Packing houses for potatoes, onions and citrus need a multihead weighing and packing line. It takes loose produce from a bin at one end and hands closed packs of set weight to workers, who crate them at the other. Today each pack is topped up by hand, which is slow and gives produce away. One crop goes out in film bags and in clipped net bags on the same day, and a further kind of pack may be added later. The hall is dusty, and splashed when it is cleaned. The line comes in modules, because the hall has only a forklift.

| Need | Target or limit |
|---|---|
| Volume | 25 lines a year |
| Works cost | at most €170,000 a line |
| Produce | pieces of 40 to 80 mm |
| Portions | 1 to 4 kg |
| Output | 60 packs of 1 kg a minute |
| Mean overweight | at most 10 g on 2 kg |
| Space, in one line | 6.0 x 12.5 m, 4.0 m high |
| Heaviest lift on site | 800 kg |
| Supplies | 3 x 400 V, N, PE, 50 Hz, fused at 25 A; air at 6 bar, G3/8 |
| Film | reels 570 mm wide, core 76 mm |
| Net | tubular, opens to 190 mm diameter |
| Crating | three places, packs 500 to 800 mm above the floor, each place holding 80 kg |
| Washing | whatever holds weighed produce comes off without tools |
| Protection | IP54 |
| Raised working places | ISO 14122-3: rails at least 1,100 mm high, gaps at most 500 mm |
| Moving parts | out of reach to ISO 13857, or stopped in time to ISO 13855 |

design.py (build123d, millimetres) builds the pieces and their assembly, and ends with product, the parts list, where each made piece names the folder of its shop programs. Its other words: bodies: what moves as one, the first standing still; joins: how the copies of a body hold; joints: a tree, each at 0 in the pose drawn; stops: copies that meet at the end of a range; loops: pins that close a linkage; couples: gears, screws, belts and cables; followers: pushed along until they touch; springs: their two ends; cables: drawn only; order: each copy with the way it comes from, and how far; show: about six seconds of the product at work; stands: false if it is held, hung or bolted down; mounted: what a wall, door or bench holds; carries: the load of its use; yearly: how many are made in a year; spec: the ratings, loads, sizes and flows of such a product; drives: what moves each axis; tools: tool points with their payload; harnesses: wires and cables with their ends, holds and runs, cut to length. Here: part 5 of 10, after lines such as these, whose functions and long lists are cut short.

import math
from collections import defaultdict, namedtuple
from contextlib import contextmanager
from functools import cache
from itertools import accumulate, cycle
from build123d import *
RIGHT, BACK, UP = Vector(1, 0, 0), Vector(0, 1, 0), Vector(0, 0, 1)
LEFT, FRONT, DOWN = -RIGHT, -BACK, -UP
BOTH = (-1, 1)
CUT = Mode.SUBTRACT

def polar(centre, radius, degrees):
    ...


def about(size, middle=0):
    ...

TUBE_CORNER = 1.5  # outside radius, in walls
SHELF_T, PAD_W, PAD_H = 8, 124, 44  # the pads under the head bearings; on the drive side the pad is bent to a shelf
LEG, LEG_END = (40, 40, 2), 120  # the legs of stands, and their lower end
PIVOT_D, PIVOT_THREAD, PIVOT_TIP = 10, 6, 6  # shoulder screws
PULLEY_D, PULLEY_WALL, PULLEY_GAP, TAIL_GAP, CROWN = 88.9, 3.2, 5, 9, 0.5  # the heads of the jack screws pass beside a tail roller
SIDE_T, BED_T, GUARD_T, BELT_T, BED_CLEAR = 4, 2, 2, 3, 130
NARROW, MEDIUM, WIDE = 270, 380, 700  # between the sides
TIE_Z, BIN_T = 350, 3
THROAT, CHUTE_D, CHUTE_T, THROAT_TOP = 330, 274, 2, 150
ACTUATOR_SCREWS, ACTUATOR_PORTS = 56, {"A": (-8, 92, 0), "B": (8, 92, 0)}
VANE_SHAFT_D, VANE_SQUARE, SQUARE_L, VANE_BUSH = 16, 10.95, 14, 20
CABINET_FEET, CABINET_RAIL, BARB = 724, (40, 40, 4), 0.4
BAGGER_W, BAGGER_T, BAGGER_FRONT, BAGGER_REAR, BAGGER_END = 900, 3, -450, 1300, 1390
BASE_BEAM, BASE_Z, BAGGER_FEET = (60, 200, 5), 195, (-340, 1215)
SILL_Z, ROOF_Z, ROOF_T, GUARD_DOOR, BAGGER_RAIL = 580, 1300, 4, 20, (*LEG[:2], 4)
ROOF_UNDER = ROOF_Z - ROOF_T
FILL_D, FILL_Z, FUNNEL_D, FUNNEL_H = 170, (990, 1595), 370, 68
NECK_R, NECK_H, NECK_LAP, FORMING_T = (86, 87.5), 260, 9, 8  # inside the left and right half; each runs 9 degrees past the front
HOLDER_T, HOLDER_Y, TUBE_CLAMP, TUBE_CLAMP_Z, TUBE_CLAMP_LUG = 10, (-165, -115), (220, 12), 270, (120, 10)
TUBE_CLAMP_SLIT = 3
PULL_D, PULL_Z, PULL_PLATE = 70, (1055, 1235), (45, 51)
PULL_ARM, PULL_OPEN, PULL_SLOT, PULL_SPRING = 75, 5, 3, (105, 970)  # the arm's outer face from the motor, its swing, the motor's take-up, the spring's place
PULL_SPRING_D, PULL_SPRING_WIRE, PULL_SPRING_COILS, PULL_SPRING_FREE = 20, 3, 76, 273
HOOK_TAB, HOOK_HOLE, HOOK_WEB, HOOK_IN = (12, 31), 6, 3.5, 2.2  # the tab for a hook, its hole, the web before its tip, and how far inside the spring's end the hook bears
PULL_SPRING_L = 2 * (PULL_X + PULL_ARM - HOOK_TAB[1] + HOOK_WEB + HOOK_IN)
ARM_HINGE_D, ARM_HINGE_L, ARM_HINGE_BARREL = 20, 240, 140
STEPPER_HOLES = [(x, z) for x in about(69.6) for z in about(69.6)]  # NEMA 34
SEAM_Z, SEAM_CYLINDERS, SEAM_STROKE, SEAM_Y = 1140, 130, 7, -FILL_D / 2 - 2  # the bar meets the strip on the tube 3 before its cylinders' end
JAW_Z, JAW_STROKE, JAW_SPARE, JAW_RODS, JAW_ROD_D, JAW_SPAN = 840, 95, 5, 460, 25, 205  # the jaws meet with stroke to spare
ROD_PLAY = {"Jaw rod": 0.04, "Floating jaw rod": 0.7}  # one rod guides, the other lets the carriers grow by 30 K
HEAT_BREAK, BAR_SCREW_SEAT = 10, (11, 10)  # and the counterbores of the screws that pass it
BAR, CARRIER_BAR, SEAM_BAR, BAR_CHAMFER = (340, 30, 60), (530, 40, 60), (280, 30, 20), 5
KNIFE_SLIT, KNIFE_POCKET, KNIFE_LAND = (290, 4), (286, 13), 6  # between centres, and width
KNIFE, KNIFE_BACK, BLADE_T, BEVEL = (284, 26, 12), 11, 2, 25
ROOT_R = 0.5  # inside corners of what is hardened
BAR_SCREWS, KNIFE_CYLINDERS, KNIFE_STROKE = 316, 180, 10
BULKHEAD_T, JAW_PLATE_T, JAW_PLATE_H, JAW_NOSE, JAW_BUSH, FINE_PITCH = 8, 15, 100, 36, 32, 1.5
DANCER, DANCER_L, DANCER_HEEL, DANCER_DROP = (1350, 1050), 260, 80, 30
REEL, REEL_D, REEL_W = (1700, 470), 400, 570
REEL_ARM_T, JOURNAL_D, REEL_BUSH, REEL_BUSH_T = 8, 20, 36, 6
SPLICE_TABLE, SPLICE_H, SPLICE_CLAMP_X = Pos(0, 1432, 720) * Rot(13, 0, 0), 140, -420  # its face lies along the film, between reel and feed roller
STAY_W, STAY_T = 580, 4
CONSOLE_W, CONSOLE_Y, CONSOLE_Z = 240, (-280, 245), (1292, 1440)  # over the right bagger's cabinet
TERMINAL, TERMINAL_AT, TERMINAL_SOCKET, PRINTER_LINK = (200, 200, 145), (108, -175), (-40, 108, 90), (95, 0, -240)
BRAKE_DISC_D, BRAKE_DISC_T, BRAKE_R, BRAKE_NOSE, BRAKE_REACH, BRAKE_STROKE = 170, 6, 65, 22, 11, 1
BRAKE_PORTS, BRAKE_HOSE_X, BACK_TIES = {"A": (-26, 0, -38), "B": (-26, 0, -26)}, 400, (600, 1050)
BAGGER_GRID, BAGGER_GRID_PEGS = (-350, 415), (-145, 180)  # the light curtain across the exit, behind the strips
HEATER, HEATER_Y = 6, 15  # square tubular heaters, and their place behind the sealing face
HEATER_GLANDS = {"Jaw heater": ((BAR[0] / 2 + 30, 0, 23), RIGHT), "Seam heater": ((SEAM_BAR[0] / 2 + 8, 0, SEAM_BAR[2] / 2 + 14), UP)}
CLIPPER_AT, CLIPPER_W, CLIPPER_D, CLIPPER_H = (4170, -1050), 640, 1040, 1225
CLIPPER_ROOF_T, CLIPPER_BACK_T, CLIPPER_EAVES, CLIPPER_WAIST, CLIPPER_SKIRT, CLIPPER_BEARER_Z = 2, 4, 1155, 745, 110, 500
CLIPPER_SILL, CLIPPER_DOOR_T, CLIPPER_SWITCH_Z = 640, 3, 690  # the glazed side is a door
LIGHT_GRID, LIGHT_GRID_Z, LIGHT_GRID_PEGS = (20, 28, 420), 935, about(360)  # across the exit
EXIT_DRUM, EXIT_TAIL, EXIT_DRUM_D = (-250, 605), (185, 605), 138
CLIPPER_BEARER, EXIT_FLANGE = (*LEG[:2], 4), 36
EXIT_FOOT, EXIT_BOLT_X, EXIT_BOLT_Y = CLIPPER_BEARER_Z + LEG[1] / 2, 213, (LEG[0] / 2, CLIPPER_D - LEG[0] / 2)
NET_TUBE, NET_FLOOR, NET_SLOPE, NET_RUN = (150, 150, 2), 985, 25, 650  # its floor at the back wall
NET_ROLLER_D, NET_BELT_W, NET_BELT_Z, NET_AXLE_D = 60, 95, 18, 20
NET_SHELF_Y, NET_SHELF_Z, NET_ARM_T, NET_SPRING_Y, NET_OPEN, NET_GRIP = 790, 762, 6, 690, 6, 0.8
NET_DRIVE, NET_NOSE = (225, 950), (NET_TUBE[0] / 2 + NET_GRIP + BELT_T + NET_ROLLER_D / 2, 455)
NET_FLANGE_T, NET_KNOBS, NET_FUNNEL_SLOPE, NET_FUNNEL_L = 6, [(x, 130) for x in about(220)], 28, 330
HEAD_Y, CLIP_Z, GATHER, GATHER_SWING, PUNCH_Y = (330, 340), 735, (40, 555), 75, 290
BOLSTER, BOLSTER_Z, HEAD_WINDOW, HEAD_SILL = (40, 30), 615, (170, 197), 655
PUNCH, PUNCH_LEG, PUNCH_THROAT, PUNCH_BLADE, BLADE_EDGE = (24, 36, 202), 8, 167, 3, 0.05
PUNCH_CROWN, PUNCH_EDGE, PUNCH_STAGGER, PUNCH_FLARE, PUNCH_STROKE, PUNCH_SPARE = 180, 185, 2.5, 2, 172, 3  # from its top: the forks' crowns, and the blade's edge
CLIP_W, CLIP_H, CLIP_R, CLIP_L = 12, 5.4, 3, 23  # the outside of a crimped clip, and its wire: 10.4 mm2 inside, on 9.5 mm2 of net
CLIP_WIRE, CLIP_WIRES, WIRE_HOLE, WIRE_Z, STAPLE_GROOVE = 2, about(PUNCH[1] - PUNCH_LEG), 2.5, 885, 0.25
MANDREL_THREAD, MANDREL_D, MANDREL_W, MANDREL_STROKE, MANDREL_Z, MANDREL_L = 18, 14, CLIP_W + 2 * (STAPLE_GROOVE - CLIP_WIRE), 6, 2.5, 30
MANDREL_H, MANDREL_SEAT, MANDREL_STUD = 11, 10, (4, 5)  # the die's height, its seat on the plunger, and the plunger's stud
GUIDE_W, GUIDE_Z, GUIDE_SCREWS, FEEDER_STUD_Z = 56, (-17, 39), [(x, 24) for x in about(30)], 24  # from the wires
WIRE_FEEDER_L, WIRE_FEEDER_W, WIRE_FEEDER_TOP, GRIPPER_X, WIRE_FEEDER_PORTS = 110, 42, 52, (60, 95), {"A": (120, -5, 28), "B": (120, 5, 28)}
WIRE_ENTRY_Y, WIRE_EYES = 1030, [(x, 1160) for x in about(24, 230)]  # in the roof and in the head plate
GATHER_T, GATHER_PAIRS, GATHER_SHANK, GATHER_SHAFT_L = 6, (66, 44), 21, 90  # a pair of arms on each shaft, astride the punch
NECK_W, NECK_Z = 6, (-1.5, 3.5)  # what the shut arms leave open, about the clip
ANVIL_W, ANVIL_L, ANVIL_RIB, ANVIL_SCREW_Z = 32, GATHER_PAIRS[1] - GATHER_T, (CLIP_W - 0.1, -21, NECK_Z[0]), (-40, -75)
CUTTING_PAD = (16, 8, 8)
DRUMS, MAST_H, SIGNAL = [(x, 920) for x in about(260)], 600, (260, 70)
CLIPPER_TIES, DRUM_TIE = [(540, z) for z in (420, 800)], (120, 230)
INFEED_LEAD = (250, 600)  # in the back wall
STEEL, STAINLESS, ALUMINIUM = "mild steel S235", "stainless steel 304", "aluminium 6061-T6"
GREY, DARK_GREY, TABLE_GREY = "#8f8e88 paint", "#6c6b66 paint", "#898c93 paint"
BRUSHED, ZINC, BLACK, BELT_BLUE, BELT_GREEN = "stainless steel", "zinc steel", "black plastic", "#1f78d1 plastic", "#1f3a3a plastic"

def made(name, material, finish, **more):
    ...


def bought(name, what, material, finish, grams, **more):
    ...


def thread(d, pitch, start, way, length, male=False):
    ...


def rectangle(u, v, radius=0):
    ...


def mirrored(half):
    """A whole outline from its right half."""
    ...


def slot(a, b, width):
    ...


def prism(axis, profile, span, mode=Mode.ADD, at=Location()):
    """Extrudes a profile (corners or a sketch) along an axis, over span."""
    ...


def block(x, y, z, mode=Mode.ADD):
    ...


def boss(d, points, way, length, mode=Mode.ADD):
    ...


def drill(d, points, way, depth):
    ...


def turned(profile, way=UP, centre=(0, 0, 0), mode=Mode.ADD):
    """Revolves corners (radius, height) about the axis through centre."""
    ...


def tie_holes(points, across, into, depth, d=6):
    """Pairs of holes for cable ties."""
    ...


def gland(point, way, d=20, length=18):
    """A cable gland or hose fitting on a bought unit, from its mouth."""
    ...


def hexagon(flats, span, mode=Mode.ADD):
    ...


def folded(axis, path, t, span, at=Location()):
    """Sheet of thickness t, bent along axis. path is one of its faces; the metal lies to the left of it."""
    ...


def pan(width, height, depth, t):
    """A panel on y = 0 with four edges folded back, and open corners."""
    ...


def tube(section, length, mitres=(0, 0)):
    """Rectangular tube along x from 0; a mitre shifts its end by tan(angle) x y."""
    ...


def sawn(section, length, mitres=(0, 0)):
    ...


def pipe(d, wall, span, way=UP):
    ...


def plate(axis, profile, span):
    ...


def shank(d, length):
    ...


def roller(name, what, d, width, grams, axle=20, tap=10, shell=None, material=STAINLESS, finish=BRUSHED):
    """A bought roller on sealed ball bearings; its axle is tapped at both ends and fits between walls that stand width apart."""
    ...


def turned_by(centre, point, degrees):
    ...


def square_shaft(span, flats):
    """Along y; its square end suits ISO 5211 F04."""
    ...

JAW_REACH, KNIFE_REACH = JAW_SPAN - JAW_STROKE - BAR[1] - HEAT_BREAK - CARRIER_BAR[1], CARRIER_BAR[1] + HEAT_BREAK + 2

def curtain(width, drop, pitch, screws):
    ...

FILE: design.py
@made("Funnel", STAINLESS, BRUSHED)
def make_funnel():
    r, lip, t, lean = FILL_D / 2, (FUNNEL_D / 2, FUNNEL_H), 1.5, math.degrees(math.atan2(FUNNEL_H, (FUNNEL_D - FILL_D) / 2))
    with BuildPart() as piece:
        turned([(r - 2, 0), (r, 0), lip, polar(lip, t, 90 + lean), (r - t * math.tan(math.radians(lean / 2)), t), (r - 2, t)])
    return piece.part


@made("Tube holder", STAINLESS, BRUSHED)
def make_tube_holder():
    """Stands in the collar's open front, and carries the clamp and the funnel."""
    (front, rear), (d, t), rise = HOLDER_Y, TUBE_CLAMP, 2 * FUNNEL_H / (FUNNEL_D - FILL_D)
    seat = [(y, FILL_Z[1] - ROOF_Z - FORMING_T - (y + FILL_D / 2) * rise) for y in (-d / 2, front)]
    return plate("x", [(front, 0), (rear, 0), (rear, 150), (-95, TUBE_CLAMP_Z), (-d / 2, TUBE_CLAMP_Z), *seat], about(HOLDER_T))


def tube_clamp_blank():
    (d, t), (x, half) = TUBE_CLAMP, TUBE_CLAMP_LUG
    with BuildPart() as piece:
        boss(d, [(0, 0, 0)], UP, t)
        prism("z", rectangle((0, x + 10), about(2 * half), 3), (0, t))
        drill(FILL_D, [(0, 0, 0)], UP, t)
    return piece.part


@made("Tube clamp", STAINLESS, BRUSHED)
def make_tube_clamp():
    """With its bolt slack the fill tube is let down between the open jaws; then the collar slides out to the front."""
    (d, t), (x, half), blank = TUBE_CLAMP, TUBE_CLAMP_LUG, tube_clamp_blank()
    with BuildPart() as piece:
        add(blank)
        block((0, d), about(TUBE_CLAMP_SLIT), (0, t), CUT)
        drill(6.6, [(x, -half, t / 2)], BACK, half)
        drill(6, [(x, half, t / 2)], FRONT, half)
    return piece.part


def pull_plate(s):
    """About the motor's axis, in the belt's plane. Its arm reaches back to a hinge on the bulkhead; the motor's slots tension the belt."""
    (front, rear), idler = PULL_PLATE, PULL_Z[0] - PULL_Z[1]
    tip, under = PULL_ARM - HOOK_TAB[1], PULL_SPRING[1] - PULL_Z[1] - (rear - front) / 2
    with BuildPart() as piece:
        folded("z", [(-s * 45, front), (s * PULL_ARM, front), (s * PULL_ARM, JAW_SPAN - BULKHEAD_T - ARM_HINGE_D - 2)][::s], rear - front, (idler - 60, 52))
        for d, (x, z) in ((73.2, (0, 0)), *((5.5, hole) for hole in STEPPER_HOLES)):
            prism("y", slot((x, z - PULL_SLOT), (x, z + PULL_SLOT), d), PULL_PLATE, CUT)
        drill(10, [(0, front, idler)], BACK, rear - front)
        folded("y", [(s * tip, under), (s * PULL_ARM, under), (s * PULL_ARM, idler - 60)][::s], rear - front, about(HOOK_TAB[0], PULL_SPRING[0]))
        drill(HOOK_HOLE, [(s * (tip + HOOK_WEB + HOOK_HOLE / 2), PULL_SPRING[0], under)], UP, rear - front)
    return piece.part


@made("Left pull plate", STEEL, GREY)
def make_left_pull_plate():
    return pull_plate(-1)


@made("Right pull plate", STEEL, GREY)
def make_right_pull_plate():
    return pull_plate(1)


ARM_HINGE = "weld-on barrel hinge in three parts, 20 x 240, pin 12"


@bought("Arm hinge pin", ARM_HINGE, STEEL, GREY, 400)
def make_arm_hinge_pin():
    r = ARM_HINGE_D / 2
    with BuildPart() as piece:
        prism("z", mirrored([(r, r), (r, -r, r - 1)]), about(ARM_HINGE_L))
        block(about(2 * r), about(2 * r), about(ARM_HINGE_BARREL + 0.1), CUT)
        boss(12, [(0, 0, -ARM_HINGE_L / 2)], UP, ARM_HINGE_L)
    return piece.part


@bought("Arm hinge barrel", ARM_HINGE, STEEL, GREY, 260)
def make_arm_hinge_barrel():
    r = ARM_HINGE_D / 2 - 1
    with BuildPart() as piece:
        prism("z", mirrored([(r, -r - 3), (r, r, r - 1)]), about(ARM_HINGE_BARREL))
        drill(12.06, [(0, 0, -ARM_HINGE_L / 2)], UP, ARM_HINGE_L)
    return piece.part


@made("Pull spring", "spring steel", ZINC)
def make_pull_spring():
    """Draws the two arms together with 160 N: 70 N of each belt on the tube."""
    return pipe(PULL_SPRING_D, PULL_SPRING_WIRE, (0, PULL_SPRING_L))


STEPPER = "stepper motor NEMA 34, 4.5 N m, 48 V 200 W"


@bought("Pull motor", STEPPER, ALUMINIUM, "black paint", 1900, threads=[thread(5, 0.8, (x, 0, z), BACK, 10) for x, z in STEPPER_HOLES])
def make_pull_motor():
    with BuildPart() as piece:
        prism("y", rectangle(about(86), about(86), 6), (0, 100))
        boss(73, [(0, 0, 0)], FRONT, 2)
        turned([(0, -2), (7.03, -2), (7.03, 19.95), (22.2, 19.95), (22.2, 60.05), (0, 60.05)], BACK, mode=CUT)
        drill(5, [(x, 0, z) for x, z in STEPPER_HOLES], BACK, 10)
    return piece.part


@bought("Pull motor rotor", STEPPER, "steel C45", "steel", 520)
def make_pull_motor_rotor():
    with BuildPart() as piece:
        turned([(0, -37), (7, -37), (7, 20), (22, 20), (22, 60), (0, 60)], BACK)
        block((6, 8), (-37, -8), about(14), CUT)
    return piece.part


@made("Pull pulley", ALUMINIUM, "aluminium")
def make_pull_pulley():
    floor = PULL_PLATE[1] - 37
    with BuildPart() as piece:
        turned([(5, -22), (PULL_D / 2, -22), (PULL_D / 2, 22), (18, 22), (18, 40), (7, 40), (7, floor), (5, floor)], BACK)
        drill(6, [(18, 31, 0)], LEFT, 18)
    return piece.part


@bought("Pull idler stud", "stud idler pulley 70 x 44, M10", STEEL, "steel", 170, threads=[thread(10, 1.5, (0, PULL_PLATE[0], 0), BACK, 10, True)])
def make_pull_idler_stud():
    with BuildPart() as piece:
        turned([(0, -25), (13, -25), (13, -22.05), (8, -22.05), (8, 22.05), (11, 22.05), (11, PULL_PLATE[0]), (5, PULL_PLATE[0]), (5, PULL_PLATE[0] + 10), (0, PULL_PLATE[0] + 10)], BACK)
    return piece.part


@bought("Pull idler", "stud idler pulley 70 x 44, M10", ALUMINIUM, "aluminium", 380)
def make_pull_idler():
    return pipe(PULL_D, PULL_D / 2 - 8.03, about(44), BACK)


@bought("Pull belt", "endless film pull belt 40 x 3 with a grip face", "rubber NR", "#a83c28 plastic", 80)
def make_pull_belt():
    ends = (0, 0), (0, PULL_Z[1] - PULL_Z[0])
    with BuildPart() as piece:
        prism("y", slot(*ends, PULL_D + 2 * BELT_T), about(40))
        prism("y", slot(*ends, PULL_D), about(40), CUT)
    return piece.part


@made("Seam bracket", STEEL, GREY)
def make_seam_bracket():
    with BuildPart() as piece:
        prism("y", mirrored([(25, -95, 10), (45, ROOF_UNDER - SEAM_Z)]), (0, 8))
        drill(16, [(0, 0, z) for z in about(SEAM_CYLINDERS)], BACK, 8)
    return piece.part


@made("Seam bar", ALUMINIUM, "#4a4a48 paint")
def make_seam_bar():
    length, depth, width = SEAM_BAR
    with BuildPart() as piece:
        prism("z", mirrored([(width / 2, -depth), (width / 2, -BAR_CHAMFER), (width / 2 - BAR_CHAMFER, 0)]), about(length))
        drill(6, [(0, -depth, z) for z in about(SEAM_CYLINDERS)], BACK, 10)
        for x in about(width - HEATER):
            block(about(HEATER, x), about(HEATER, -HEATER_Y), about(length), CUT)
    return piece.part


@bought("Seam strip", "self-adhesive silicone backing strip 20 x 2 with a PTFE face, 280 long", "silicone", "#b5552d plastic", 14)
def make_seam_strip():
    """On the fill tube, under the lap of the film: it spreads the seam bar's pressure, and keeps its heat from the steel"""
    length, _, width = SEAM_BAR
    with BuildPart() as piece:
        block(about(width), (SEAM_Y, 0), about(length))
        drill(FILL_D, [(0, 0, -length / 2)], UP, length)
    return piece.part


def hairpin_heater(name, length, _, width):
    """Its legs lie along x, in the two grooves of a bar."""
    with BuildPart() as piece:
        for z in about(width - HEATER):
            block((5 - length / 2, length / 2), about(HEATER + 0.03), about(HEATER, z))
        block((length / 2, length / 2 + 16), about(16), about(width))
        gland(*HEATER_GLANDS[name], 16, 14)
    return piece.part


@bought("Seam heater", "square tubular hairpin heater 6 x 275 with an insulated type J thermocouple on its own lead and a thermal fuse 230 C, 230 V 300 W", STAINLESS, BRUSHED, 160)
def make_seam_heater():
    return hairpin_heater("Seam heater", *SEAM_BAR)


@bought("Jaw heater", "square tubular hairpin heater 6 x 335 with an insulated type J thermocouple on its own lead and a thermal fuse 230 C, 230 V 500 W", STAINLESS, BRUSHED, 250)
def make_jaw_heater():
    return hairpin_heater("Jaw heater", *BAR)


JAW_ROD_THREAD = thread(12, 1.75, (0, JAW_SPAN - BULKHEAD_T, 0), BACK, 12, True)


def jaw_rod(name):
    front, rear = JAW_PLATE_T - JAW_SPAN, JAW_SPAN - BULKHEAD_T
    with BuildPart() as piece:
        boss(JAW_ROD_D - ROD_PLAY[name], [(0, front, 0)], BACK, rear - front)
        boss(12, [(0, rear, 0)], BACK, 12)
        drill(10, [(0, front, 0)], BACK, 30)
    return piece.part


@made("Jaw rod", "hardened shaft steel", "chrome", threads=[JAW_ROD_THREAD])
def make_jaw_rod():
    return jaw_rod("Jaw rod")


@made("Floating jaw rod", "hardened shaft steel", "chrome", threads=[JAW_ROD_THREAD])
def make_floating_jaw_rod():
    return jaw_rod("Floating jaw rod")


@made("Heat break", "G10 laminate", "#b9b58a plastic")
def make_heat_break():
    """A frame of glass laminate between seal bar and carrier: it passes 0.3 W/K, so the carrier stays under 50 C."""
    length, _, height = BAR
    with BuildPart() as piece:
        block(about(length), (0, HEAT_BREAK), about(height - 20))
        prism("y", slot(*[(x, 0) for x in about(BAR_SCREWS - 44)], 21), (0, HEAT_BREAK), CUT)
        drill(6.6, [(x, 0, 0) for x in about(BAR_SCREWS)], BACK, HEAT_BREAK)
    return piece.part


@made("Jaw plate", ALUMINIUM, "aluminium")
def make_jaw_plate():
    with BuildPart() as piece:
        block(about(700), (0, JAW_PLATE_T), about(JAW_PLATE_H))
        drill(JAW_NOSE, [(0, 0, 0)], BACK, JAW_PLATE_T)
        drill(11, [(x, 0, 0) for x in about(JAW_RODS)], BACK, JAW_PLATE_T)
        drill(44, [(x, 0, 0) for x in about(KNIFE_CYLINDERS)], BACK, JAW_PLATE_T)
    return piece.part


@made("Jaw stay", STEEL, GREY)
def make_jaw_stay():
    """Its two cheeks flank the hanging bag, and carry the jaw plate from the bulkhead."""
    half, back, seat, low = STAY_W / 2, JAW_SPAN - BULKHEAD_T, JAW_Z - JAW_PLATE_H / 2, SILL_Z + 10
    with BuildPart() as piece:
        folded("z", [(half, back - 30), (half, back), (-half, back), (-half, back - 30)], STAY_T, (low, seat))
        prism("y", rectangle(about(STAY_W - 100), (low + 40, seat - 40), 15), (back - STAY_T, back), CUT)
        for x in about(STAY_W - STAY_T):
            prism("x", [(back - 20, low), (back - 20, seat), (-JAW_SPAN - 15, seat, 6), (-JAW_SPAN - 15, seat - 45, 15), (90, low, 30)], about(STAY_T, x))
            prism("x", [(back - 50, low + 35, 10), (back - 50, seat - 30, 10), (-110, seat - 30, 6)], about(STAY_T, x), CUT)
    return piece.part


@made("Jaw carrier", ALUMINIUM, "aluminium")
def make_jaw_carrier():
    """From the face that takes the seal bar."""
    length, depth, height = CARRIER_BAR
    with BuildPart() as piece:
        block(about(length), (0, depth), about(height))
        drill(JAW_BUSH, [(x, 0, 0) for x in about(JAW_RODS)], BACK, depth)
        drill(16, [(x, 0, 0) for x in (0, *about(KNIFE_CYLINDERS))], BACK, depth)
        drill(6.6, [(x, 0, 0) for x in about(BAR_SCREWS)], BACK, depth)
        drill(BAR_SCREW_SEAT[0], [(x, depth, 0) for x in about(BAR_SCREWS)], FRONT, BAR_SCREW_SEAT[1])
    return piece.part


@bought("Jaw bush", "sintered bronze bush 25 x 32 x 40", "sintered bronze", "bronze", 85)
def make_jaw_bush():
    return pipe(32.02, 3.51, (0, CARRIER_BAR[1]), BACK)


@made("Seal bar", ALUMINIUM, "#4a4a48 paint")
def make_seal_bar():
    """Two sealing lands under PTFE, with the knife's slit between them."""
    length, depth, height = BAR
    with BuildPart() as piece:
        prism("x", [(y, z) for z, y in mirrored([(height / 2 - BAR_CHAMFER, 0), (height / 2, BAR_CHAMFER), (height / 2, depth)])], about(length))
        for (run, width), front in ((KNIFE_SLIT, 0), (KNIFE_POCKET, KNIFE_LAND)):
            prism("y", slot((-run / 2, 0), (run / 2, 0), width), (front, depth), CUT)
        drill(6, [(x, depth, 0) for x in about(BAR_SCREWS)], FRONT, 14)
        for z in about(height - HEATER):
            block(about(length), about(HEATER, HEATER_Y), about(HEATER, z), CUT)
    return piece.part


@made("Knife", "stainless steel 420", BRUSHED)
def make_knife():
    (length, depth, height), half = KNIFE, BLADE_T / 2
    heel = depth - (BLADE_T - 0.1) / math.tan(math.radians(BEVEL))
    blade = [(KNIFE_BACK, -half, ROOT_R), (depth, -half), (depth, 0.1 - half), (heel, half), (KNIFE_BACK, half, ROOT_R)]
    with BuildPart() as piece:
        prism("x", [(0, -height / 2), (KNIFE_BACK, -height / 2), *blade, (KNIFE_BACK, height / 2), (0, height / 2)], about(length))
        drill(6, [(x, 0, 0) for x in about(KNIFE_CYLINDERS)], BACK, KNIFE_BACK - 2)
    return piece.part


@made("Reel arm", STEEL, DARK_GREY)
def make_reel_arm():
    """About the reel's axis. It rises in a cheek that carries the splicing table."""
    with BuildPart() as piece:
        prism("x", [(-560, -130), (70, -130, 20), (70, 35, 10), (-45, 35, 10), (-200, 240, 40), (-200, 455, 20), (-350, 455), (-350, 20, 10), (-560, 20)], about(REEL_ARM_T))
        prism("x", [(-300, -20, 10), (-90, -20, 10), (-215, 145, 10), (-300, 145, 10)], about(REEL_ARM_T), CUT)  # a hand hole, to thread the film
        prism("x", slot((0, 0), (0, 50), JOURNAL_D + 1), about(REEL_ARM_T), CUT)
        for d, z in ((REEL_BUSH, 0), (BRAKE_NOSE, -BRAKE_R)):
            drill(d, [(-REEL_ARM_T / 2, 0, z)], RIGHT, REEL_ARM_T)
    return piece.part


@made("Reel bearing", "phosphor bronze", "bronze")
def make_reel_bearing():
    """Bonded into the arm, and open above, so that the reel's shaft drops in"""
    with BuildPart() as piece:
        boss(REEL_BUSH - 0.2, [(-REEL_BUSH_T / 2, 0, 0)], RIGHT, REEL_BUSH_T)
        prism("x", slot((0, 0), (0, 50), JOURNAL_D + 0.2), about(REEL_BUSH_T), CUT)
    return piece.part


@made("Splicing table", STEEL, DARK_GREY, threads=[thread(8, 1.25, (SPLICE_CLAMP_X, 0, 0), FRONT, BAGGER_T)])
def make_splicing_table():
    """The old film and the new are cut together along its slit, and taped."""
    half = SPLICE_H / 2
    with BuildPart() as piece:
        folded("x", [(-20, -half), (0, -half), (0, half), (-20, half)], BAGGER_T, about(BAGGER_W))
        prism("y", slot(*[(x, 0) for x in about(REEL_W + 40)], 4), (-BAGGER_T, 0), CUT)
        drill(8, [(SPLICE_CLAMP_X, 0, 0)], FRONT, BAGGER_T)
    return piece.part


@bought("Film clamp", "film splicing clamp with two rubber-faced bars 720 and toggle levers, captive screw M8", ALUMINIUM, "#e07818 paint", 1500,
        threads=[thread(8, 1.25, (0, 0, 0), FRONT, 8, True)])
def make_film_clamp():
    with BuildPart() as piece:
        prism("y", rectangle(about(40), about(SPLICE_H - 20), 6), (0, 30))
        boss(8, [(0, 0, 0)], FRONT, 8)
        for z, reach, turn in zip(about(85), (250, 130), (-18, 5)):
            prism("x", rectangle((6, 18), about(18, z), 3), (0, 720))
            way = Vector(0, *polar((0, 0), 1, turn))
            turned([(0, 0), (6, 0), (6, reach - 90), (15, reach - 90, 4), (21, reach, 15), (0, reach)], way, (0, 20, z))
    return piece.part


@made("Console", STEEL, "#3a3a38 paint", threads=[thread(8, 1.25, (*TERMINAL_AT, CONSOLE_Z[1]), DOWN, BAGGER_T)])
def make_console():
    """From the bagger's side. It covers the cabinet's roof behind the vent, and carries the printer's terminal."""
    (front, rear), (low, top), t = CONSOLE_Y, CONSOLE_Z, BAGGER_T
    with BuildPart() as piece:
        folded("x", [(rear, low), (rear, top), (front, top), (front, low)], t, (0, CONSOLE_W - 8))
        folded("y", [(CONSOLE_W, low), (CONSOLE_W, top), (0, top)], t, (front + 8, rear - 8))
        drill(8, [(*TERMINAL_AT, top)], DOWN, t)
    return piece.part


@bought("Printer terminal", "control box of the film printer with a screen, 24 V 10 W, captive screw M8", ALUMINIUM, "#4c5466 paint", 2500, threads=[thread(8, 1.25, (0, 0, 0), DOWN, 8, True)])
def make_printer_terminal():
    width, depth, height = TERMINAL
    with BuildPart() as piece:
        prism("y", rectangle(about(width), (0, height), 6), about(depth))
        block(about(width - 50), (-depth / 2, 2 - depth / 2), (35, height - 20), CUT)
        boss(12, [TERMINAL_SOCKET], FRONT, 8)
        shank(8, 8)
    return piece.part


@made("Reel shaft", STAINLESS, BRUSHED)
def make_reel_shaft():
    with BuildPart() as piece:
        boss(JOURNAL_D, [(-BAGGER_W / 2 - 30, 0, 0)], RIGHT, BAGGER_W + 60)
        boss(30, [(0.3 - BAGGER_W / 2, 0, 0)], RIGHT, BAGGER_W - 0.6)
    return piece.part


@made("Brake disc", STAINLESS, BRUSHED)
def make_brake_disc():
    with BuildPart() as piece:
        boss(BRAKE_DISC_D, [(0, 0, 0)], UP, BRAKE_DISC_T)
        drill(JOURNAL_D, [(0, 0, 0)], UP, BRAKE_DISC_T)
    return piece.part


REEL_BRAKE = "air brake cylinder 20 x 3 with a friction pad"  # 185 N at 6 bar: 4 N m on the disc, which stops a full reel in 40 of film


@bought("Reel brake", REEL_BRAKE, ALUMINIUM, "aluminium", 90, threads=[thread(BRAKE_NOSE, FINE_PITCH, (0, 0, 0), UP, REEL_ARM_T, True)])
def make_reel_brake():
    with BuildPart() as piece:
        turned([(0, -45), (16, -45, 2), (16, 0), (BRAKE_NOSE / 2, 0), (BRAKE_NOSE / 2, REEL_ARM_T), (8.03, REEL_ARM_T), (8.03, -25), (10, -25), (10, -36), (0, -36)])
        boss(8, BRAKE_PORTS.values(), RIGHT, 12)
    return piece.part


@bought("Reel brake pad", REEL_BRAKE, "bakelite", "#5a4634 plastic", 30)
def make_reel_brake_pad():
    with BuildPart() as piece:
        turned([(0, -36), (9.97, -36), (9.97, -28), (8, -28), (8, BRAKE_REACH), (0, BRAKE_REACH)])
    return piece.part


@bought("Film reel", f"reel of perforated polyethylene film {REEL_W} wide, core 76", "LDPE", "#a8321e plastic", 45000, prop=True)
def make_film_reel():
    return pipe(REEL_D, REEL_D / 2 - 38, about(REEL_W), RIGHT)


@bought("Core chuck", "core chuck 76 with a quick clamp, bore 30", ALUMINIUM, "#e07818 paint", 900)
def make_core_chuck():
    with BuildPart() as piece:
        turned([(15, -35), (35, -35), (38, -25), (38, 0), (75, 0), (75, 10), (31, 10), (31, 40), (15, 40)], RIGHT)
        block((16, 36), about(28), (24, 48))
        block((10, 40), about(2), (0, 48), CUT)
        prism("x", [(14, 34), (22, 34), (34, 0), (40, 2), (26, 46, 5), (14, 46)], (21, 31))
    return piece.part


@made("Dancer arm", ALUMINIUM, "aluminium")
def make_dancer_arm():
    """Without film its heel lies against the bagger's back."""
    heel = polar((0, 0), DANCER_HEEL, 270 + DANCER_DROP - math.degrees(math.asin((DANCER[0] - BAGGER_REAR - 15) / DANCER_HEEL)))
    with BuildPart() as piece:
        for end in ((DANCER_L, 0), heel):
            prism("x", slot((0, 0), end, 30), about(10))
        drill(PIVOT_D, [(-5, 0, 0)], RIGHT, 10)
        drill(9, [(-5, DANCER_L, 0)], RIGHT, 10)
    return piece.part


# ---------------------------------------------------------------- net clipper

roller("Exit drum", "drum motor 400 V 90 W,", EXIT_DRUM_D, MEDIUM, 14000)
roller("Belt drum", "rubber-lagged motor roller 24 V 40 W,", PULLEY_D, NARROW, 3200, material=ALUMINIUM, finish="black rubber")
CLIPPER_UNDER = CLIPPER_H - CLIPPER_ROOF_T


@made("Clipper post", STEEL, GREY)
def make_clipper_post():
    """Takes the door's switch or a stick of the light curtain."""
    with BuildPart() as piece:
        tube(LEG, CLIPPER_UNDER - LEG_END)
        for d, heights in ((5, [CLIPPER_SWITCH_Z]), (6.5, [LIGHT_GRID_Z + z for z in LIGHT_GRID_PEGS])):
            drill(d, [(z - LEG_END, LEG[0] / 2, 0) for z in heights], FRONT, 2 * LEG[2])
    return piece.part


LIGHT_GRID_GLAND, BAGGER_GRID_GLAND = ((LIGHT_GRID[0] / 2, 0, z) for z in about(LIGHT_GRID[2] + 24))


def light_grid(lead):
    depth, width, length = LIGHT_GRID
    prism("z", rectangle((0, depth), about(width), 3), about(length))
    block((depth - 1, depth), about(12), about(length - 10), CUT)
    gland(lead, UP if lead[2] > 0 else DOWN, 14, 12)


def snap_peg(point, wall):
    turned([(0, 0), (3.2, 0), (3.2, wall), (3.25 + BARB, wall), (2.5, wall + 4), (0, wall + 4)], LEFT, point)


@bought("Light grid", "safety light curtain, twin stick that sends and receives, type 4, resolution 14, field 410, with snap-in holders, 24 V 3 W", "PA6", BLACK, 350)
def make_light_grid():
    """On a post at x = 0. The gather arms are 230 behind the beams, and stop within 0.1 s: ISO 13855 asks 200."""
    with BuildPart() as piece:
        light_grid(LIGHT_GRID_GLAND)
        for z in LIGHT_GRID_PEGS:
            snap_peg((0, 0, z), LEG[2])
    return piece.part


@bought("Bagger light grid", "safety light curtain, twin stick that sends and receives, type 4, resolution 14, field 410, with snap-in holder and stand-off 60, 24 V 3 W", "PA6", BLACK, 380)
def make_bagger_light_grid():
    """On the base beam at x = 0, with a stand-off to the side. The jaws close only while it is clear, so each bag leaves through it first.
    They are 280 from the beams, and stop within 0.1 s: ISO 13855 asks 200."""
    low, high = BAGGER_GRID_PEGS
    with BuildPart() as piece:
        light_grid(BAGGER_GRID_GLAND)
        boss(22, [(0, 0, high)], LEFT, BASE_BEAM[0])
        snap_peg((0, 0, low), BASE_BEAM[2])
        snap_peg((-BASE_BEAM[0], 0, high), BAGGER_T)
    return piece.part


@made("Clipper bearer", STEEL, GREY)
def make_clipper_bearer():
    length = CLIPPER_W - 2 * LEG[0]
    with BuildPart() as piece:
        tube(CLIPPER_BEARER, length)
        drill(8, [(x, 0, LEG[1] / 2) for x in about(2 * EXIT_BOLT_X, length / 2)], DOWN, 2 * CLIPPER_BEARER[2])
    return piece.part


@made("Clipper roof", STEEL, GREY)
def make_clipper_roof():
    length = CLIPPER_D + 8
    with BuildPart() as piece:
        pan(CLIPPER_W + 8, length, CLIPPER_H - CLIPPER_EAVES, CLIPPER_ROOF_T)
        drill(100, [(0, 0, PUNCH_Y - CLIPPER_D / 2)], BACK, CLIPPER_ROOF_T)
        drill(22.4, [(SIGNAL[0], 0, SIGNAL[1] - CLIPPER_D / 2)], BACK, CLIPPER_ROOF_T)
        drill(8, [(x, 0, WIRE_ENTRY_Y - CLIPPER_D / 2) for x, _ in DRUMS], BACK, CLIPPER_ROOF_T)
        drill(5, [(x, 50, -length / 2) for x in about(440)], UP, CLIPPER_ROOF_T)
    return piece.part


@made("Clipper side", STEEL, DARK_GREY)
def make_clipper_side():
    return plate("x", rectangle((0, CLIPPER_D), (0, CLIPPER_SILL - CLIPPER_SKIRT)), about(2))


@made("Clipper apron", STEEL, DARK_GREY)
def make_clipper_apron():
    top, belt_edge = CLIPPER_WAIST - CLIPPER_SKIRT, MEDIUM / 2 + EXIT_FLANGE + 6
    return plate("y", mirrored([(CLIPPER_W / 2, 0), (CLIPPER_W / 2, top), (belt_edge, top, 5), (belt_edge, CLIPPER_BEARER_Z - CLIPPER_SKIRT, 5)]), (-2, 0))


NET_BORE = NET_TUBE[0] - 2 * NET_TUBE[2]
NET_HOLE = NET_BORE / math.cos(math.radians(NET_SLOPE))
NET_L = (NET_RUN - NET_FLANGE_T) / math.cos(math.radians(NET_SLOPE))


@made("Clipper back", STEEL, GREY)
def make_clipper_back():
    """About the floor of the net tube."""
    with BuildPart() as piece:
        block(about(CLIPPER_W), (0, CLIPPER_BACK_T), (CLIPPER_SKIRT - NET_FLOOR, CLIPPER_EAVES - NET_FLOOR))
        block(about(NET_BORE), (0, CLIPPER_BACK_T), (0, NET_HOLE - 2), CUT)
        drill(8, [(x, 0, z) for x, z in NET_KNOBS], BACK, CLIPPER_BACK_T)
        drill(20, [(INFEED_LEAD[0], 0, INFEED_LEAD[1] - NET_FLOOR)], BACK, CLIPPER_BACK_T)
    return piece.part


@made("Clipper door", STEEL, DARK_GREY)
def make_clipper_door():
    """Its free edge is folded out, as a pull."""
    t = CLIPPER_DOOR_T
    with BuildPart() as piece:
        folded("z", [(0, 1), (0, CLIPPER_D - 10), (-22, CLIPPER_D - 10)], t, (CLIPPER_SILL + 3, CLIPPER_EAVES - 3))
        prism("x", rectangle((55, CLIPPER_D - 55), (CLIPPER_WAIST + 15, CLIPPER_EAVES - 30), 6), (-t, 0), CUT)
    return piece.part


@made("Clipper pane", "PC", "clear")
def make_clipper_pane():
    return plate("x", rectangle((40, CLIPPER_D - 40), (0, CLIPPER_EAVES - CLIPPER_WAIST - 15), 5), about(4))


@made("Clipper wall", STEEL, DARK_GREY)
def make_clipper_wall():
    with BuildPart() as piece:
        block(about(2), (0, CLIPPER_D), (0, CLIPPER_EAVES - CLIPPER_SKIRT))
        tie_holes([(-1, y, z - CLIPPER_SKIRT) for y, z in CLIPPER_TIES], BACK, RIGHT, 2)
        tie_holes([(-1, DRUM_TIE[0], DRUM_TIE[1] - CLIPPER_SKIRT)], UP, RIGHT, 2)
    return piece.part


@made("Clipper curtain", "rubber PU", "#2e2d31 plastic")
def make_clipper_curtain():
    return curtain(540, 290, 90, about(440))


@made("Net tube", STAINLESS, BRUSHED)
def make_net_tube():
    """Square, so that the funnel's floor and walls run on into it without a step."""
    return sawn(NET_TUBE, NET_L, (-NET_SLOPE, -NET_SLOPE))


@made("Net tube flange", STAINLESS, BRUSHED)
def make_net_tube_flange():
    with BuildPart() as piece:
        prism("y", rectangle(about(260), (-30, CLIPPER_EAVES - NET_FLOOR - 1), 8), (-NET_FLANGE_T, 0))
        block(about(NET_BORE), (-NET_FLANGE_T, 0), (0, NET_HOLE), CUT)
        drill(9, [(x, 0, z) for x, z in NET_KNOBS], FRONT, NET_FLANGE_T)
    return piece.part


@bought("Star knob", "star knob screw 40, M8 x 14", STAINLESS, BLACK, 40, threads=[thread(8, 1.25, (0, 0, 0), DOWN, 14, True)])
def make_star_knob():
    with BuildPart() as piece:
        shank(8, 14)
        boss(16, [(0, 0, 0)], UP, 14)
        prism("z", [(*polar((0, 0), 14 if k % 2 else 23, 30 * k), 3) for k in range(12)], (14, 26))
    return piece.part


def tapered_trough(widths, length, slope, wall):
    """Falls to its lip at the origin, and narrows toward it. wall: the free corners of its sides as seen along x, from the far end."""
    t, fold, tilt = CHUTE_T, 3 * CHUTE_T, Rot(slope, 0, 0)
    spread = math.atan2(widths[1] - widths[0], 2 * length)
    run = length / math.cos(spread)
    side = [(0, fold), (run, fold), *((y / math.cos(spread), z) for y, z in (turned_by((0, 0), corner, -slope) for corner in wall))]
    prism("z", mirrored([turned_by((widths[0] / 2, 0), (-fold, y), -math.degrees(spread)) for y in (0, run)]), (0, t), at=tilt)
    for s in BOTH:
        edge = tilt * Pos(s * widths[0] / 2, 0) * Rot(0, 0, -s * math.degrees(spread))
        folded("y", [(-s * fold, 0), (0, 0), (0, fold)][::s], t, (0, run), edge)
        prism("x", side, sorted((0, -s * t)), at=edge)


NET_FUNNEL_GAP = 3.5


@made("Net funnel", STAINLESS, BRUSHED)
def make_net_funnel():
    """Catches the transfer chute's stream, and narrows it to the net tube"""
    with BuildPart() as piece:
        tapered_trough((NET_BORE + CHUTE_T, THROAT), NET_FUNNEL_L, NET_FUNNEL_SLOPE, [(280, 172), (-NET_FUNNEL_GAP, 172), (-NET_FUNNEL_GAP, 10)])
        spread = math.degrees(math.atan2(THROAT - NET_BORE - CHUTE_T, 2 * NET_FUNNEL_L))
        baffle = [turned_by((0, 0), corner, -NET_FUNNEL_SLOPE) for corner in ((2, 150), (240, 150), (240, 320), (2, 320))]
        prism("x", baffle, (-CHUTE_T, 0), at=Rot(NET_FUNNEL_SLOPE, 0, 0) * Pos((NET_BORE + CHUTE_T) / 2, 0) * Rot(0, 0, -spread) * Pos(0, 4))
    return piece.part


@bought("Net", "tubular net 190, 100 m, rucked", "fabric", "white plastic", 900, prop=True)
def make_net():
    """It is rucked onto the tube outside the machine. The feed belts pay out a bag's length, and brake it when they stand."""
    bore, r = about(NET_TUBE[0]), TUBE_CORNER * NET_TUBE[2]
    with BuildPart() as piece:
        for thick, span in ((15, (90, NET_L - 200)), (1, (90, NET_L - 40))):
            prism("x", rectangle(*[about(NET_TUBE[0] + 2 * thick)] * 2, r + thick), span)
        prism("x", rectangle(bore, bore, r), (0, NET_L), CUT)
    return piece.part


@made("Net lip", STEEL, GREY)
def make_net_lip():
    """Carries the tube's floor on to the sill of the head plate"""
    with BuildPart() as piece:
        folded("x", [polar((0, 0), 50, NET_SLOPE), (0, 0), (0, -30)], BIN_T, about(HEAD_WINDOW[0]))
    return piece.part


NET_REACH = (NET_NOSE[0] - NET_DRIVE[0], NET_NOSE[1] - NET_DRIVE[1])
NET_SHELL = about(NET_BELT_W + 10, NET_BELT_Z + NET_BELT_W / 2)


@made("Net shelf", STEEL, DARK_GREY)
def make_net_shelf():
    """The arms of the net feed lie on it"""
    half = CLIPPER_W / 2 - LEG[0]
    with BuildPart() as piece:
        prism("z", mirrored([(150, CLIPPER_D - 110, 20), (150, NET_SHELF_Y, 20), (half, NET_SHELF_Y, 20), (half, CLIPPER_D)]), (-SHELF_T, 0))
        drill(16, [(x, NET_DRIVE[1], 0) for x in about(2 * NET_DRIVE[0])], DOWN, SHELF_T)
    return piece.part


@made("Net arm", STAINLESS, BRUSHED)
def make_net_arm():
    """About its pivot, with a tab for the spring's hook"""
    (x, y), tab = NET_REACH, about(HOOK_TAB[0], NET_SPRING_Y - NET_DRIVE[1])
    tip = PULL_SPRING_L / 2 - HOOK_WEB - HOOK_IN - NET_DRIVE[0]
    edge = tip + HOOK_TAB[1]
    with BuildPart() as piece:
        prism("z", [(25, 25, 24), (25, -300, 60), (x + 20, y - 25, 15), (x - 34, y - 10, 15), (edge, -290, 30), (edge, tab[0], 3), (tip, tab[0], 2), (tip, tab[1], 2), (edge, tab[1], 3), (edge, 25, 24)],
              about(NET_ARM_T))
        for d, place in ((NET_AXLE_D, (0, 0)), (12, NET_REACH), (HOOK_HOLE, (tip + HOOK_WEB + HOOK_HOLE / 2, sum(tab) / 2))):
            drill(d, [(*place, NET_ARM_T / 2)], DOWN, NET_ARM_T)
    return piece.part


def stud_axle(foot):
    """An upright axle, from the shelf. foot: its corners below the collar."""
    (low, top), r = NET_SHELL, NET_AXLE_D / 2
    with BuildPart() as piece:
        turned([*foot, (16, foot[-1][1]), (16, low - 0.05), (r, low - 0.05), (r, top + 0.05), (14, top + 0.05), (14, top + 4), (0, top + 4)])
        hexagon(8, (top - 4, top + 4), CUT)
    return piece.part


NET_ROLLERS, NET_LEAD = "pair of stud-mounted crowned rollers 60 x 105: motor roller 24 V 25 W on M16, idler on M12", (0, 0, -SHELF_T - 6)

@bought("Net roller", NET_ROLLERS, ALUMINIUM, "aluminium", 480)
def make_net_roller():
    return pipe(NET_ROLLER_D, (NET_ROLLER_D - NET_AXLE_D) / 2 - 0.03, NET_SHELL)


@bought("Net roller axle", NET_ROLLERS, STAINLESS, BRUSHED, 450, threads=[thread(16, FINE_PITCH, (0, 0, 0), DOWN, -NET_LEAD[2], True)])
def make_net_roller_axle():
    return stud_axle([(0, NET_LEAD[2]), (8, NET_LEAD[2]), (8, 0), (NET_AXLE_D / 2 - 0.05, 0), (NET_AXLE_D / 2 - 0.05, NET_ARM_T + 0.3)])


@bought("Net idler axle", NET_ROLLERS, STAINLESS, BRUSHED, 250, threads=[thread(12, 1.75, (0, 0, NET_ARM_T), DOWN, 10, True)])
def make_net_idler_axle():
    return stud_axle([(0, NET_ARM_T - 10), (6, NET_ARM_T - 10), (6, NET_ARM_T)])


@bought("Net belt", "endless elastic belt 95 x 3 with a grip face, 1.2 m", "rubber PU", BELT_GREEN, 400)
def make_net_belt():
    ends = (0, 0), NET_REACH
    with BuildPart() as piece:
        prism("z", slot(*ends, NET_ROLLER_D + 2 * BELT_T), about(NET_BELT_W))
        prism("z", slot(*ends, NET_ROLLER_D), about(NET_BELT_W), CUT)
    return piece.part


@made("Clip head plate", STEEL, GREY)
def make_clip_head_plate():
    """About the place of the clip. Its foot reaches under the exit conveyor to both walls."""
    top, z, waist, foot = CLIPPER_UNDER - CLIP_Z, GATHER[1] - CLIP_Z, MEDIUM / 2 - 2, EXIT_FOOT - CLIP_Z - 5
    with BuildPart() as piece:
        prism("y", mirrored([(CLIPPER_W / 2, foot - 40), (CLIPPER_W / 2, foot), (waist, foot, 5), (waist, 230, 20), (CLIPPER_W / 2 - 5, 380, 20), (CLIPPER_W / 2 - 5, top)]), (0, 10))
        prism("y", rectangle(about(HEAD_WINDOW[0]), (HEAD_SILL - CLIP_Z, HEAD_SILL + HEAD_WINDOW[1] - CLIP_Z), 10), (0, 10), CUT)
        prism("y", slot((0, 0), (0, WIRE_Z + MANDREL_Z - CLIP_Z), MANDREL_THREAD + 4), (0, 10), CUT)
        drill(16.1, [(x, 0, z) for x in about(2 * GATHER[0])], BACK, 10)
        drill(6.6, [(u, 0, z) for x in about(2 * GATHER[0]) for u in about(ACTUATOR_SCREWS, x)], BACK, 10)
        drill(6.6, [(x, 0, WIRE_Z + v - CLIP_Z) for x, v in GUIDE_SCREWS], BACK, 10)
        drill(12, [(x, 0, v - CLIP_Z) for x, v in WIRE_EYES], BACK, 10)
    return piece.part


@made("Punch bracket", STEEL, GREY)
def make_punch_bracket():
    with BuildPart() as piece:
        block(about(80), (-40, HEAD_Y[0] - PUNCH_Y), (-JAW_PLATE_T, 0))
        drill(JAW_NOSE, [(0, 0, 0)], DOWN, JAW_PLATE_T)
    return piece.part


@made("Bolster", STEEL, GREY)
def make_bolster():
    """Stops both pairs of arms on the punch's line: the left ones on its side, the right ones by the anvil on its top, so the punch's force stays in the head plate."""
    return plate("y", rectangle(about(BOLSTER[0]), (-BOLSTER[1], 0)), about(2 * (HEAD_Y[0] - PUNCH_Y)))


PUNCH_SEAT = CLIP_Z + CLIP_H / 2 + PUNCH_STROKE + PUNCH_CROWN + JAW_REACH
PUNCH_TIPS = {-1: PUNCH[2], 1: PUNCH[2] - PUNCH_STAGGER}
STAPLE_LEGS, STAPLE_GROOVE_L = [(x, y) for x in about(MANDREL_W + CLIP_WIRE) for y in CLIP_WIRES], PUNCH[2] - PUNCH_CROWN - CLIP_R


@made("Clip punch", "tool steel O1", "blackened steel")
def make_clip_punch():
    """Its forked legs shear the two wires in turn (940 N each), fold them over the mandrels, and carry the staples down astride the neck.
    The anvil's rib enters the forks, curls the ends under and crimps the clips flat; between them the blade chops the net on its pad."""
    (width, depth, length), blade, half, edge = PUNCH, PUNCH_BLADE / 2, CLIP_W / 2, BLADE_EDGE / 2
    outer, inner, heel = depth / 2, depth / 2 - PUNCH_LEG, PUNCH_EDGE - (blade - edge) / math.tan(math.radians(BEVEL))
    with BuildPart() as piece:
        prism("x", mirrored([(outer, 0), (outer, -length), (inner, -length), (inner, -PUNCH_THROAT, ROOT_R), (blade, -PUNCH_THROAT, ROOT_R), (blade, -heel), (edge, -PUNCH_EDGE)]), about(width))
        drill(16, [(0, 0, 0)], DOWN, 26)
        drill(CLIP_WIRE, [(*p, -length) for p in STAPLE_LEGS], UP, STAPLE_GROOVE_L)  # grooves that hold the staples' legs
        for s, tip in PUNCH_TIPS.items():
            fork = mirrored([(half, -PUNCH_CROWN, CLIP_R), (half, PUNCH_FLARE - tip), (half + PUNCH_FLARE, -tip), (width, -tip), (width, -length - 1)])
            prism("y", fork, sorted((s * inner, s * outer)), CUT)
            drill(CLIP_WIRE, [(-width / 2, CLIP_WIRES[s > 0], -tip)], RIGHT, width)  # keeps the wire in line
    return piece.part


@made("Punch guide", "case-hardening steel 16MnCr5", "blackened steel")
def make_punch_guide():
    """About the punch, at the height of the wires, which are sheared where they leave its wall."""
    rear = HEAD_Y[0] - PUNCH_Y
    with BuildPart() as piece:
        block(about(GUIDE_W), (-rear, rear), GUIDE_Z)
        block(about(PUNCH[0] + 0.1), about(PUNCH[1] + 0.1), GUIDE_Z, CUT)
        drill(WIRE_HOLE, [(GUIDE_W / 2, y, 0) for y in CLIP_WIRES], LEFT, GUIDE_W / 2)
        drill(12, [(GUIDE_W / 2, 0, FEEDER_STUD_Z)], LEFT, GUIDE_W / 2)
        drill(6, [(x, rear, z) for x, z in GUIDE_SCREWS], FRONT, 14)
        drill(MANDREL_THREAD, [(0, rear, MANDREL_Z)], FRONT, 2 * rear)
    return piece.part


MANDREL = "spring plunger M18 x 1.5 with thread-lock patch, stroke 6, 20 to 45 N, its pin secured against turning, with a stud M4"


@bought("Mandrel sleeve", MANDREL, "steel C45", "blackened steel", 30, threads=[thread(MANDREL_THREAD, FINE_PITCH, (0, 0, 0), BACK, MANDREL_L, True)])
def make_mandrel_sleeve():
    r, outside, floor = MANDREL_D / 2 + 0.03, MANDREL_THREAD / 2, 15 + MANDREL_STROKE
    with BuildPart() as piece:
        turned([(r, 0), (outside, 0), (outside, MANDREL_L), (0, MANDREL_L), (0, floor), (r, floor)], BACK)
        for s in BOTH:
            prism("y", [(s * x, z) for z, x in mirrored([(6, MANDREL_W / 2 + 0.03), (4, r + 0.5)])], (0, 12))
    return piece.part


@bought("Mandrel plunger", MANDREL, "steel C45", "steel", 8, threads=[thread(MANDREL_STUD[0], 0.7, (0, MANDREL_SEAT, 0), FRONT, MANDREL_STUD[1], True)])
def make_mandrel_plunger():
    with BuildPart() as piece:
        boss(MANDREL_D, [(0, MANDREL_SEAT, 0)], BACK, 15 - MANDREL_SEAT)
        for s in BOTH:
            block((s * MANDREL_W / 2, s * MANDREL_D), (MANDREL_SEAT, 12), about(MANDREL_D), CUT)
        boss(MANDREL_STUD[0], [(0, MANDREL_SEAT, 0)], FRONT, MANDREL_STUD[1])
    return piece.part


WIRE_FLOOR, WIRE_ROOF = -MANDREL_Z - CLIP_WIRE / 2, CLIP_WIRE / 2 + 0.2 - MANDREL_Z
MANDREL_SLOT = [(-MANDREL_STROKE - 1, WIRE_FLOOR, 0.2), (-2, WIRE_FLOOR, ROOT_R), (-2, WIRE_ROOF, ROOT_R), (-MANDREL_STROKE - 1, WIRE_ROOF, 0.2)]
MANDREL_RAMP = [(-MANDREL_STROKE - 1, WIRE_ROOF - 0.5, 0.2), (2, WIRE_ROOF + MANDREL_STROKE + 2.5, 0.2), (-MANDREL_STROKE - 1, WIRE_ROOF + MANDREL_STROKE + 2.5, 0.2)]


@made("Mandrel", "tool steel O1", "steel")
def make_mandrel():
    """The wire is folded over the level floor of its slot, which gives no thrust. Only then does the fork's crown meet the ramp above, and press it back."""
    with BuildPart() as piece:
        block(about(MANDREL_W), (-MANDREL_STROKE, MANDREL_SEAT), about(MANDREL_H))
        for profile in (MANDREL_SLOT, MANDREL_RAMP):
            prism("x", profile, about(MANDREL_W), CUT)
        drill(MANDREL_STUD[0], [(0, MANDREL_SEAT, 0)], FRONT, MANDREL_STUD[1] + 2.5)
    return piece.part


WIRE_FEEDER = f"air cylinder 32 with gripper and check pawls, feed for two wires, stroke {CLIP_L}"


@bought("Wire feeder", WIRE_FEEDER, ALUMINIUM, "aluminium", 680, threads=[thread(12, 1.75, (0, 0, FEEDER_STUD_Z), LEFT, 10, True)])
def make_wire_feeder():
    """430 N at 6 bar; the two wires ask about 200 N round their five bends."""
    low, length = GUIDE_Z[0], WIRE_FEEDER_L
    with BuildPart() as piece:
        prism("x", rectangle(about(WIRE_FEEDER_W), (low, WIRE_FEEDER_TOP), 3), (0, length))
        block((GRIPPER_X[0] - CLIP_L, GRIPPER_X[1]), about(WIRE_FEEDER_W), (low, 12), CUT)
        boss(10, [(0, 0, -4)], RIGHT, length)
        boss(12, [(0, 0, FEEDER_STUD_Z)], LEFT, 10)
        boss(8, WIRE_FEEDER_PORTS.values(), LEFT, 10)
        drill(WIRE_HOLE, [(0, y, 0) for y in CLIP_WIRES], RIGHT, length)
    return piece.part


@bought("Wire feeder gripper", WIRE_FEEDER, "steel C45", "blackened steel", 260)
def make_wire_feeder_gripper():
    with BuildPart() as piece:
        block(GRIPPER_X, about(WIRE_FEEDER_W - 2), (GUIDE_Z[0] + 2, 11.95))
        drill(10.06, [(0, 0, -4)], RIGHT, WIRE_FEEDER_L)
        drill(WIRE_HOLE, [(0, y, 0) for y in CLIP_WIRES], RIGHT, WIRE_FEEDER_L)
    return piece.part


def gather_arm(hole):
    """About the clip, shut. Its finger passes over the net and its chin under it, and they lead the whole of it into the notch between them."""
    x, z, (low, high), shank = GATHER[0], GATHER[1] - CLIP_Z, NECK_Z, GATHER_SHANK
    hub = [(x + 20, z - 20, 15), (shank, z - 20, 15)]
    chin = [(shank, -88, 5), (-16, -104, 40), (-48, -148, 3), (-53, -102, 60), (-45, -62, 80), (-8, low, 3)]
    finger = [(-6, high, 10), (-145, 56, 2), (-144, 65, 3), (-20, 48, 80), (x + 20, 0, 60)]
    with BuildPart() as piece:
        prism("y", [*hub, *chin, (NECK_W / 2, low, 2.4), (NECK_W / 2, high, 2.4), *finger], about(GATHER_T))
        drill(VANE_SHAFT_D, [(x, -GATHER_T / 2, z)], BACK, GATHER_T)
        drill(hole, [(0, -GATHER_T / 2, v) for v in ANVIL_SCREW_Z], BACK, GATHER_T)
    return piece.part


@made("Gather arm", STAINLESS, BRUSHED)
def make_gather_arm():
    return gather_arm(6)


@made("Front gather arm", STAINLESS, BRUSHED)
def make_front_gather_arm():
    """On the bag's side of the punch."""
    return gather_arm(6.6)


@made("Gather shaft", STAINLESS, BRUSHED)
def make_gather_shaft():
    return square_shaft((-GATHER_SHAFT_L, 0), 11.03)


ANVIL_UNDER, ANVIL_SLOT = BOLSTER_Z - CLIP_Z, (CUTTING_PAD[1] + 2 * ROOT_R, CUTTING_PAD[2] - ANVIL_RIB[2])


@made("Anvil", "tool steel O1", "blackened steel")
def make_anvil():
    """About the net's neck, under the blade. The groove in its rib curls the ends of the clips. It is screwed tight with the punch down."""
    (front, rear), (rib, root, top) = about(ANVIL_L), ANVIL_RIB
    with BuildPart() as piece:
        prism("y", mirrored([(ANVIL_W / 2, ANVIL_UNDER), (ANVIL_W / 2, root), (rib / 2, root, ROOT_R), (rib / 2, top)]), (front, rear))
        prism("y", rectangle(about(CLIP_W), (-CLIP_H / 2, CLIP_W), CLIP_R), (front, rear), CUT)
        prism("x", rectangle(about(ANVIL_SLOT[0]), about(2 * ANVIL_SLOT[1]), ROOT_R), about(ANVIL_W), CUT)
        drill(6.6, [(0, front, z) for z in ANVIL_SCREW_Z], BACK, ANVIL_L)
    return piece.part


@made("Cutting pad", "rubber PU", "#7a5a2c plastic")
def make_cutting_pad():
    """Shore 95 A, a wearing part: the blade sinks 0.8 into it as the clips close."""
    width, t, height = CUTTING_PAD
    return plate("y", rectangle(about(width), (-height, 0), 0.5), about(t))
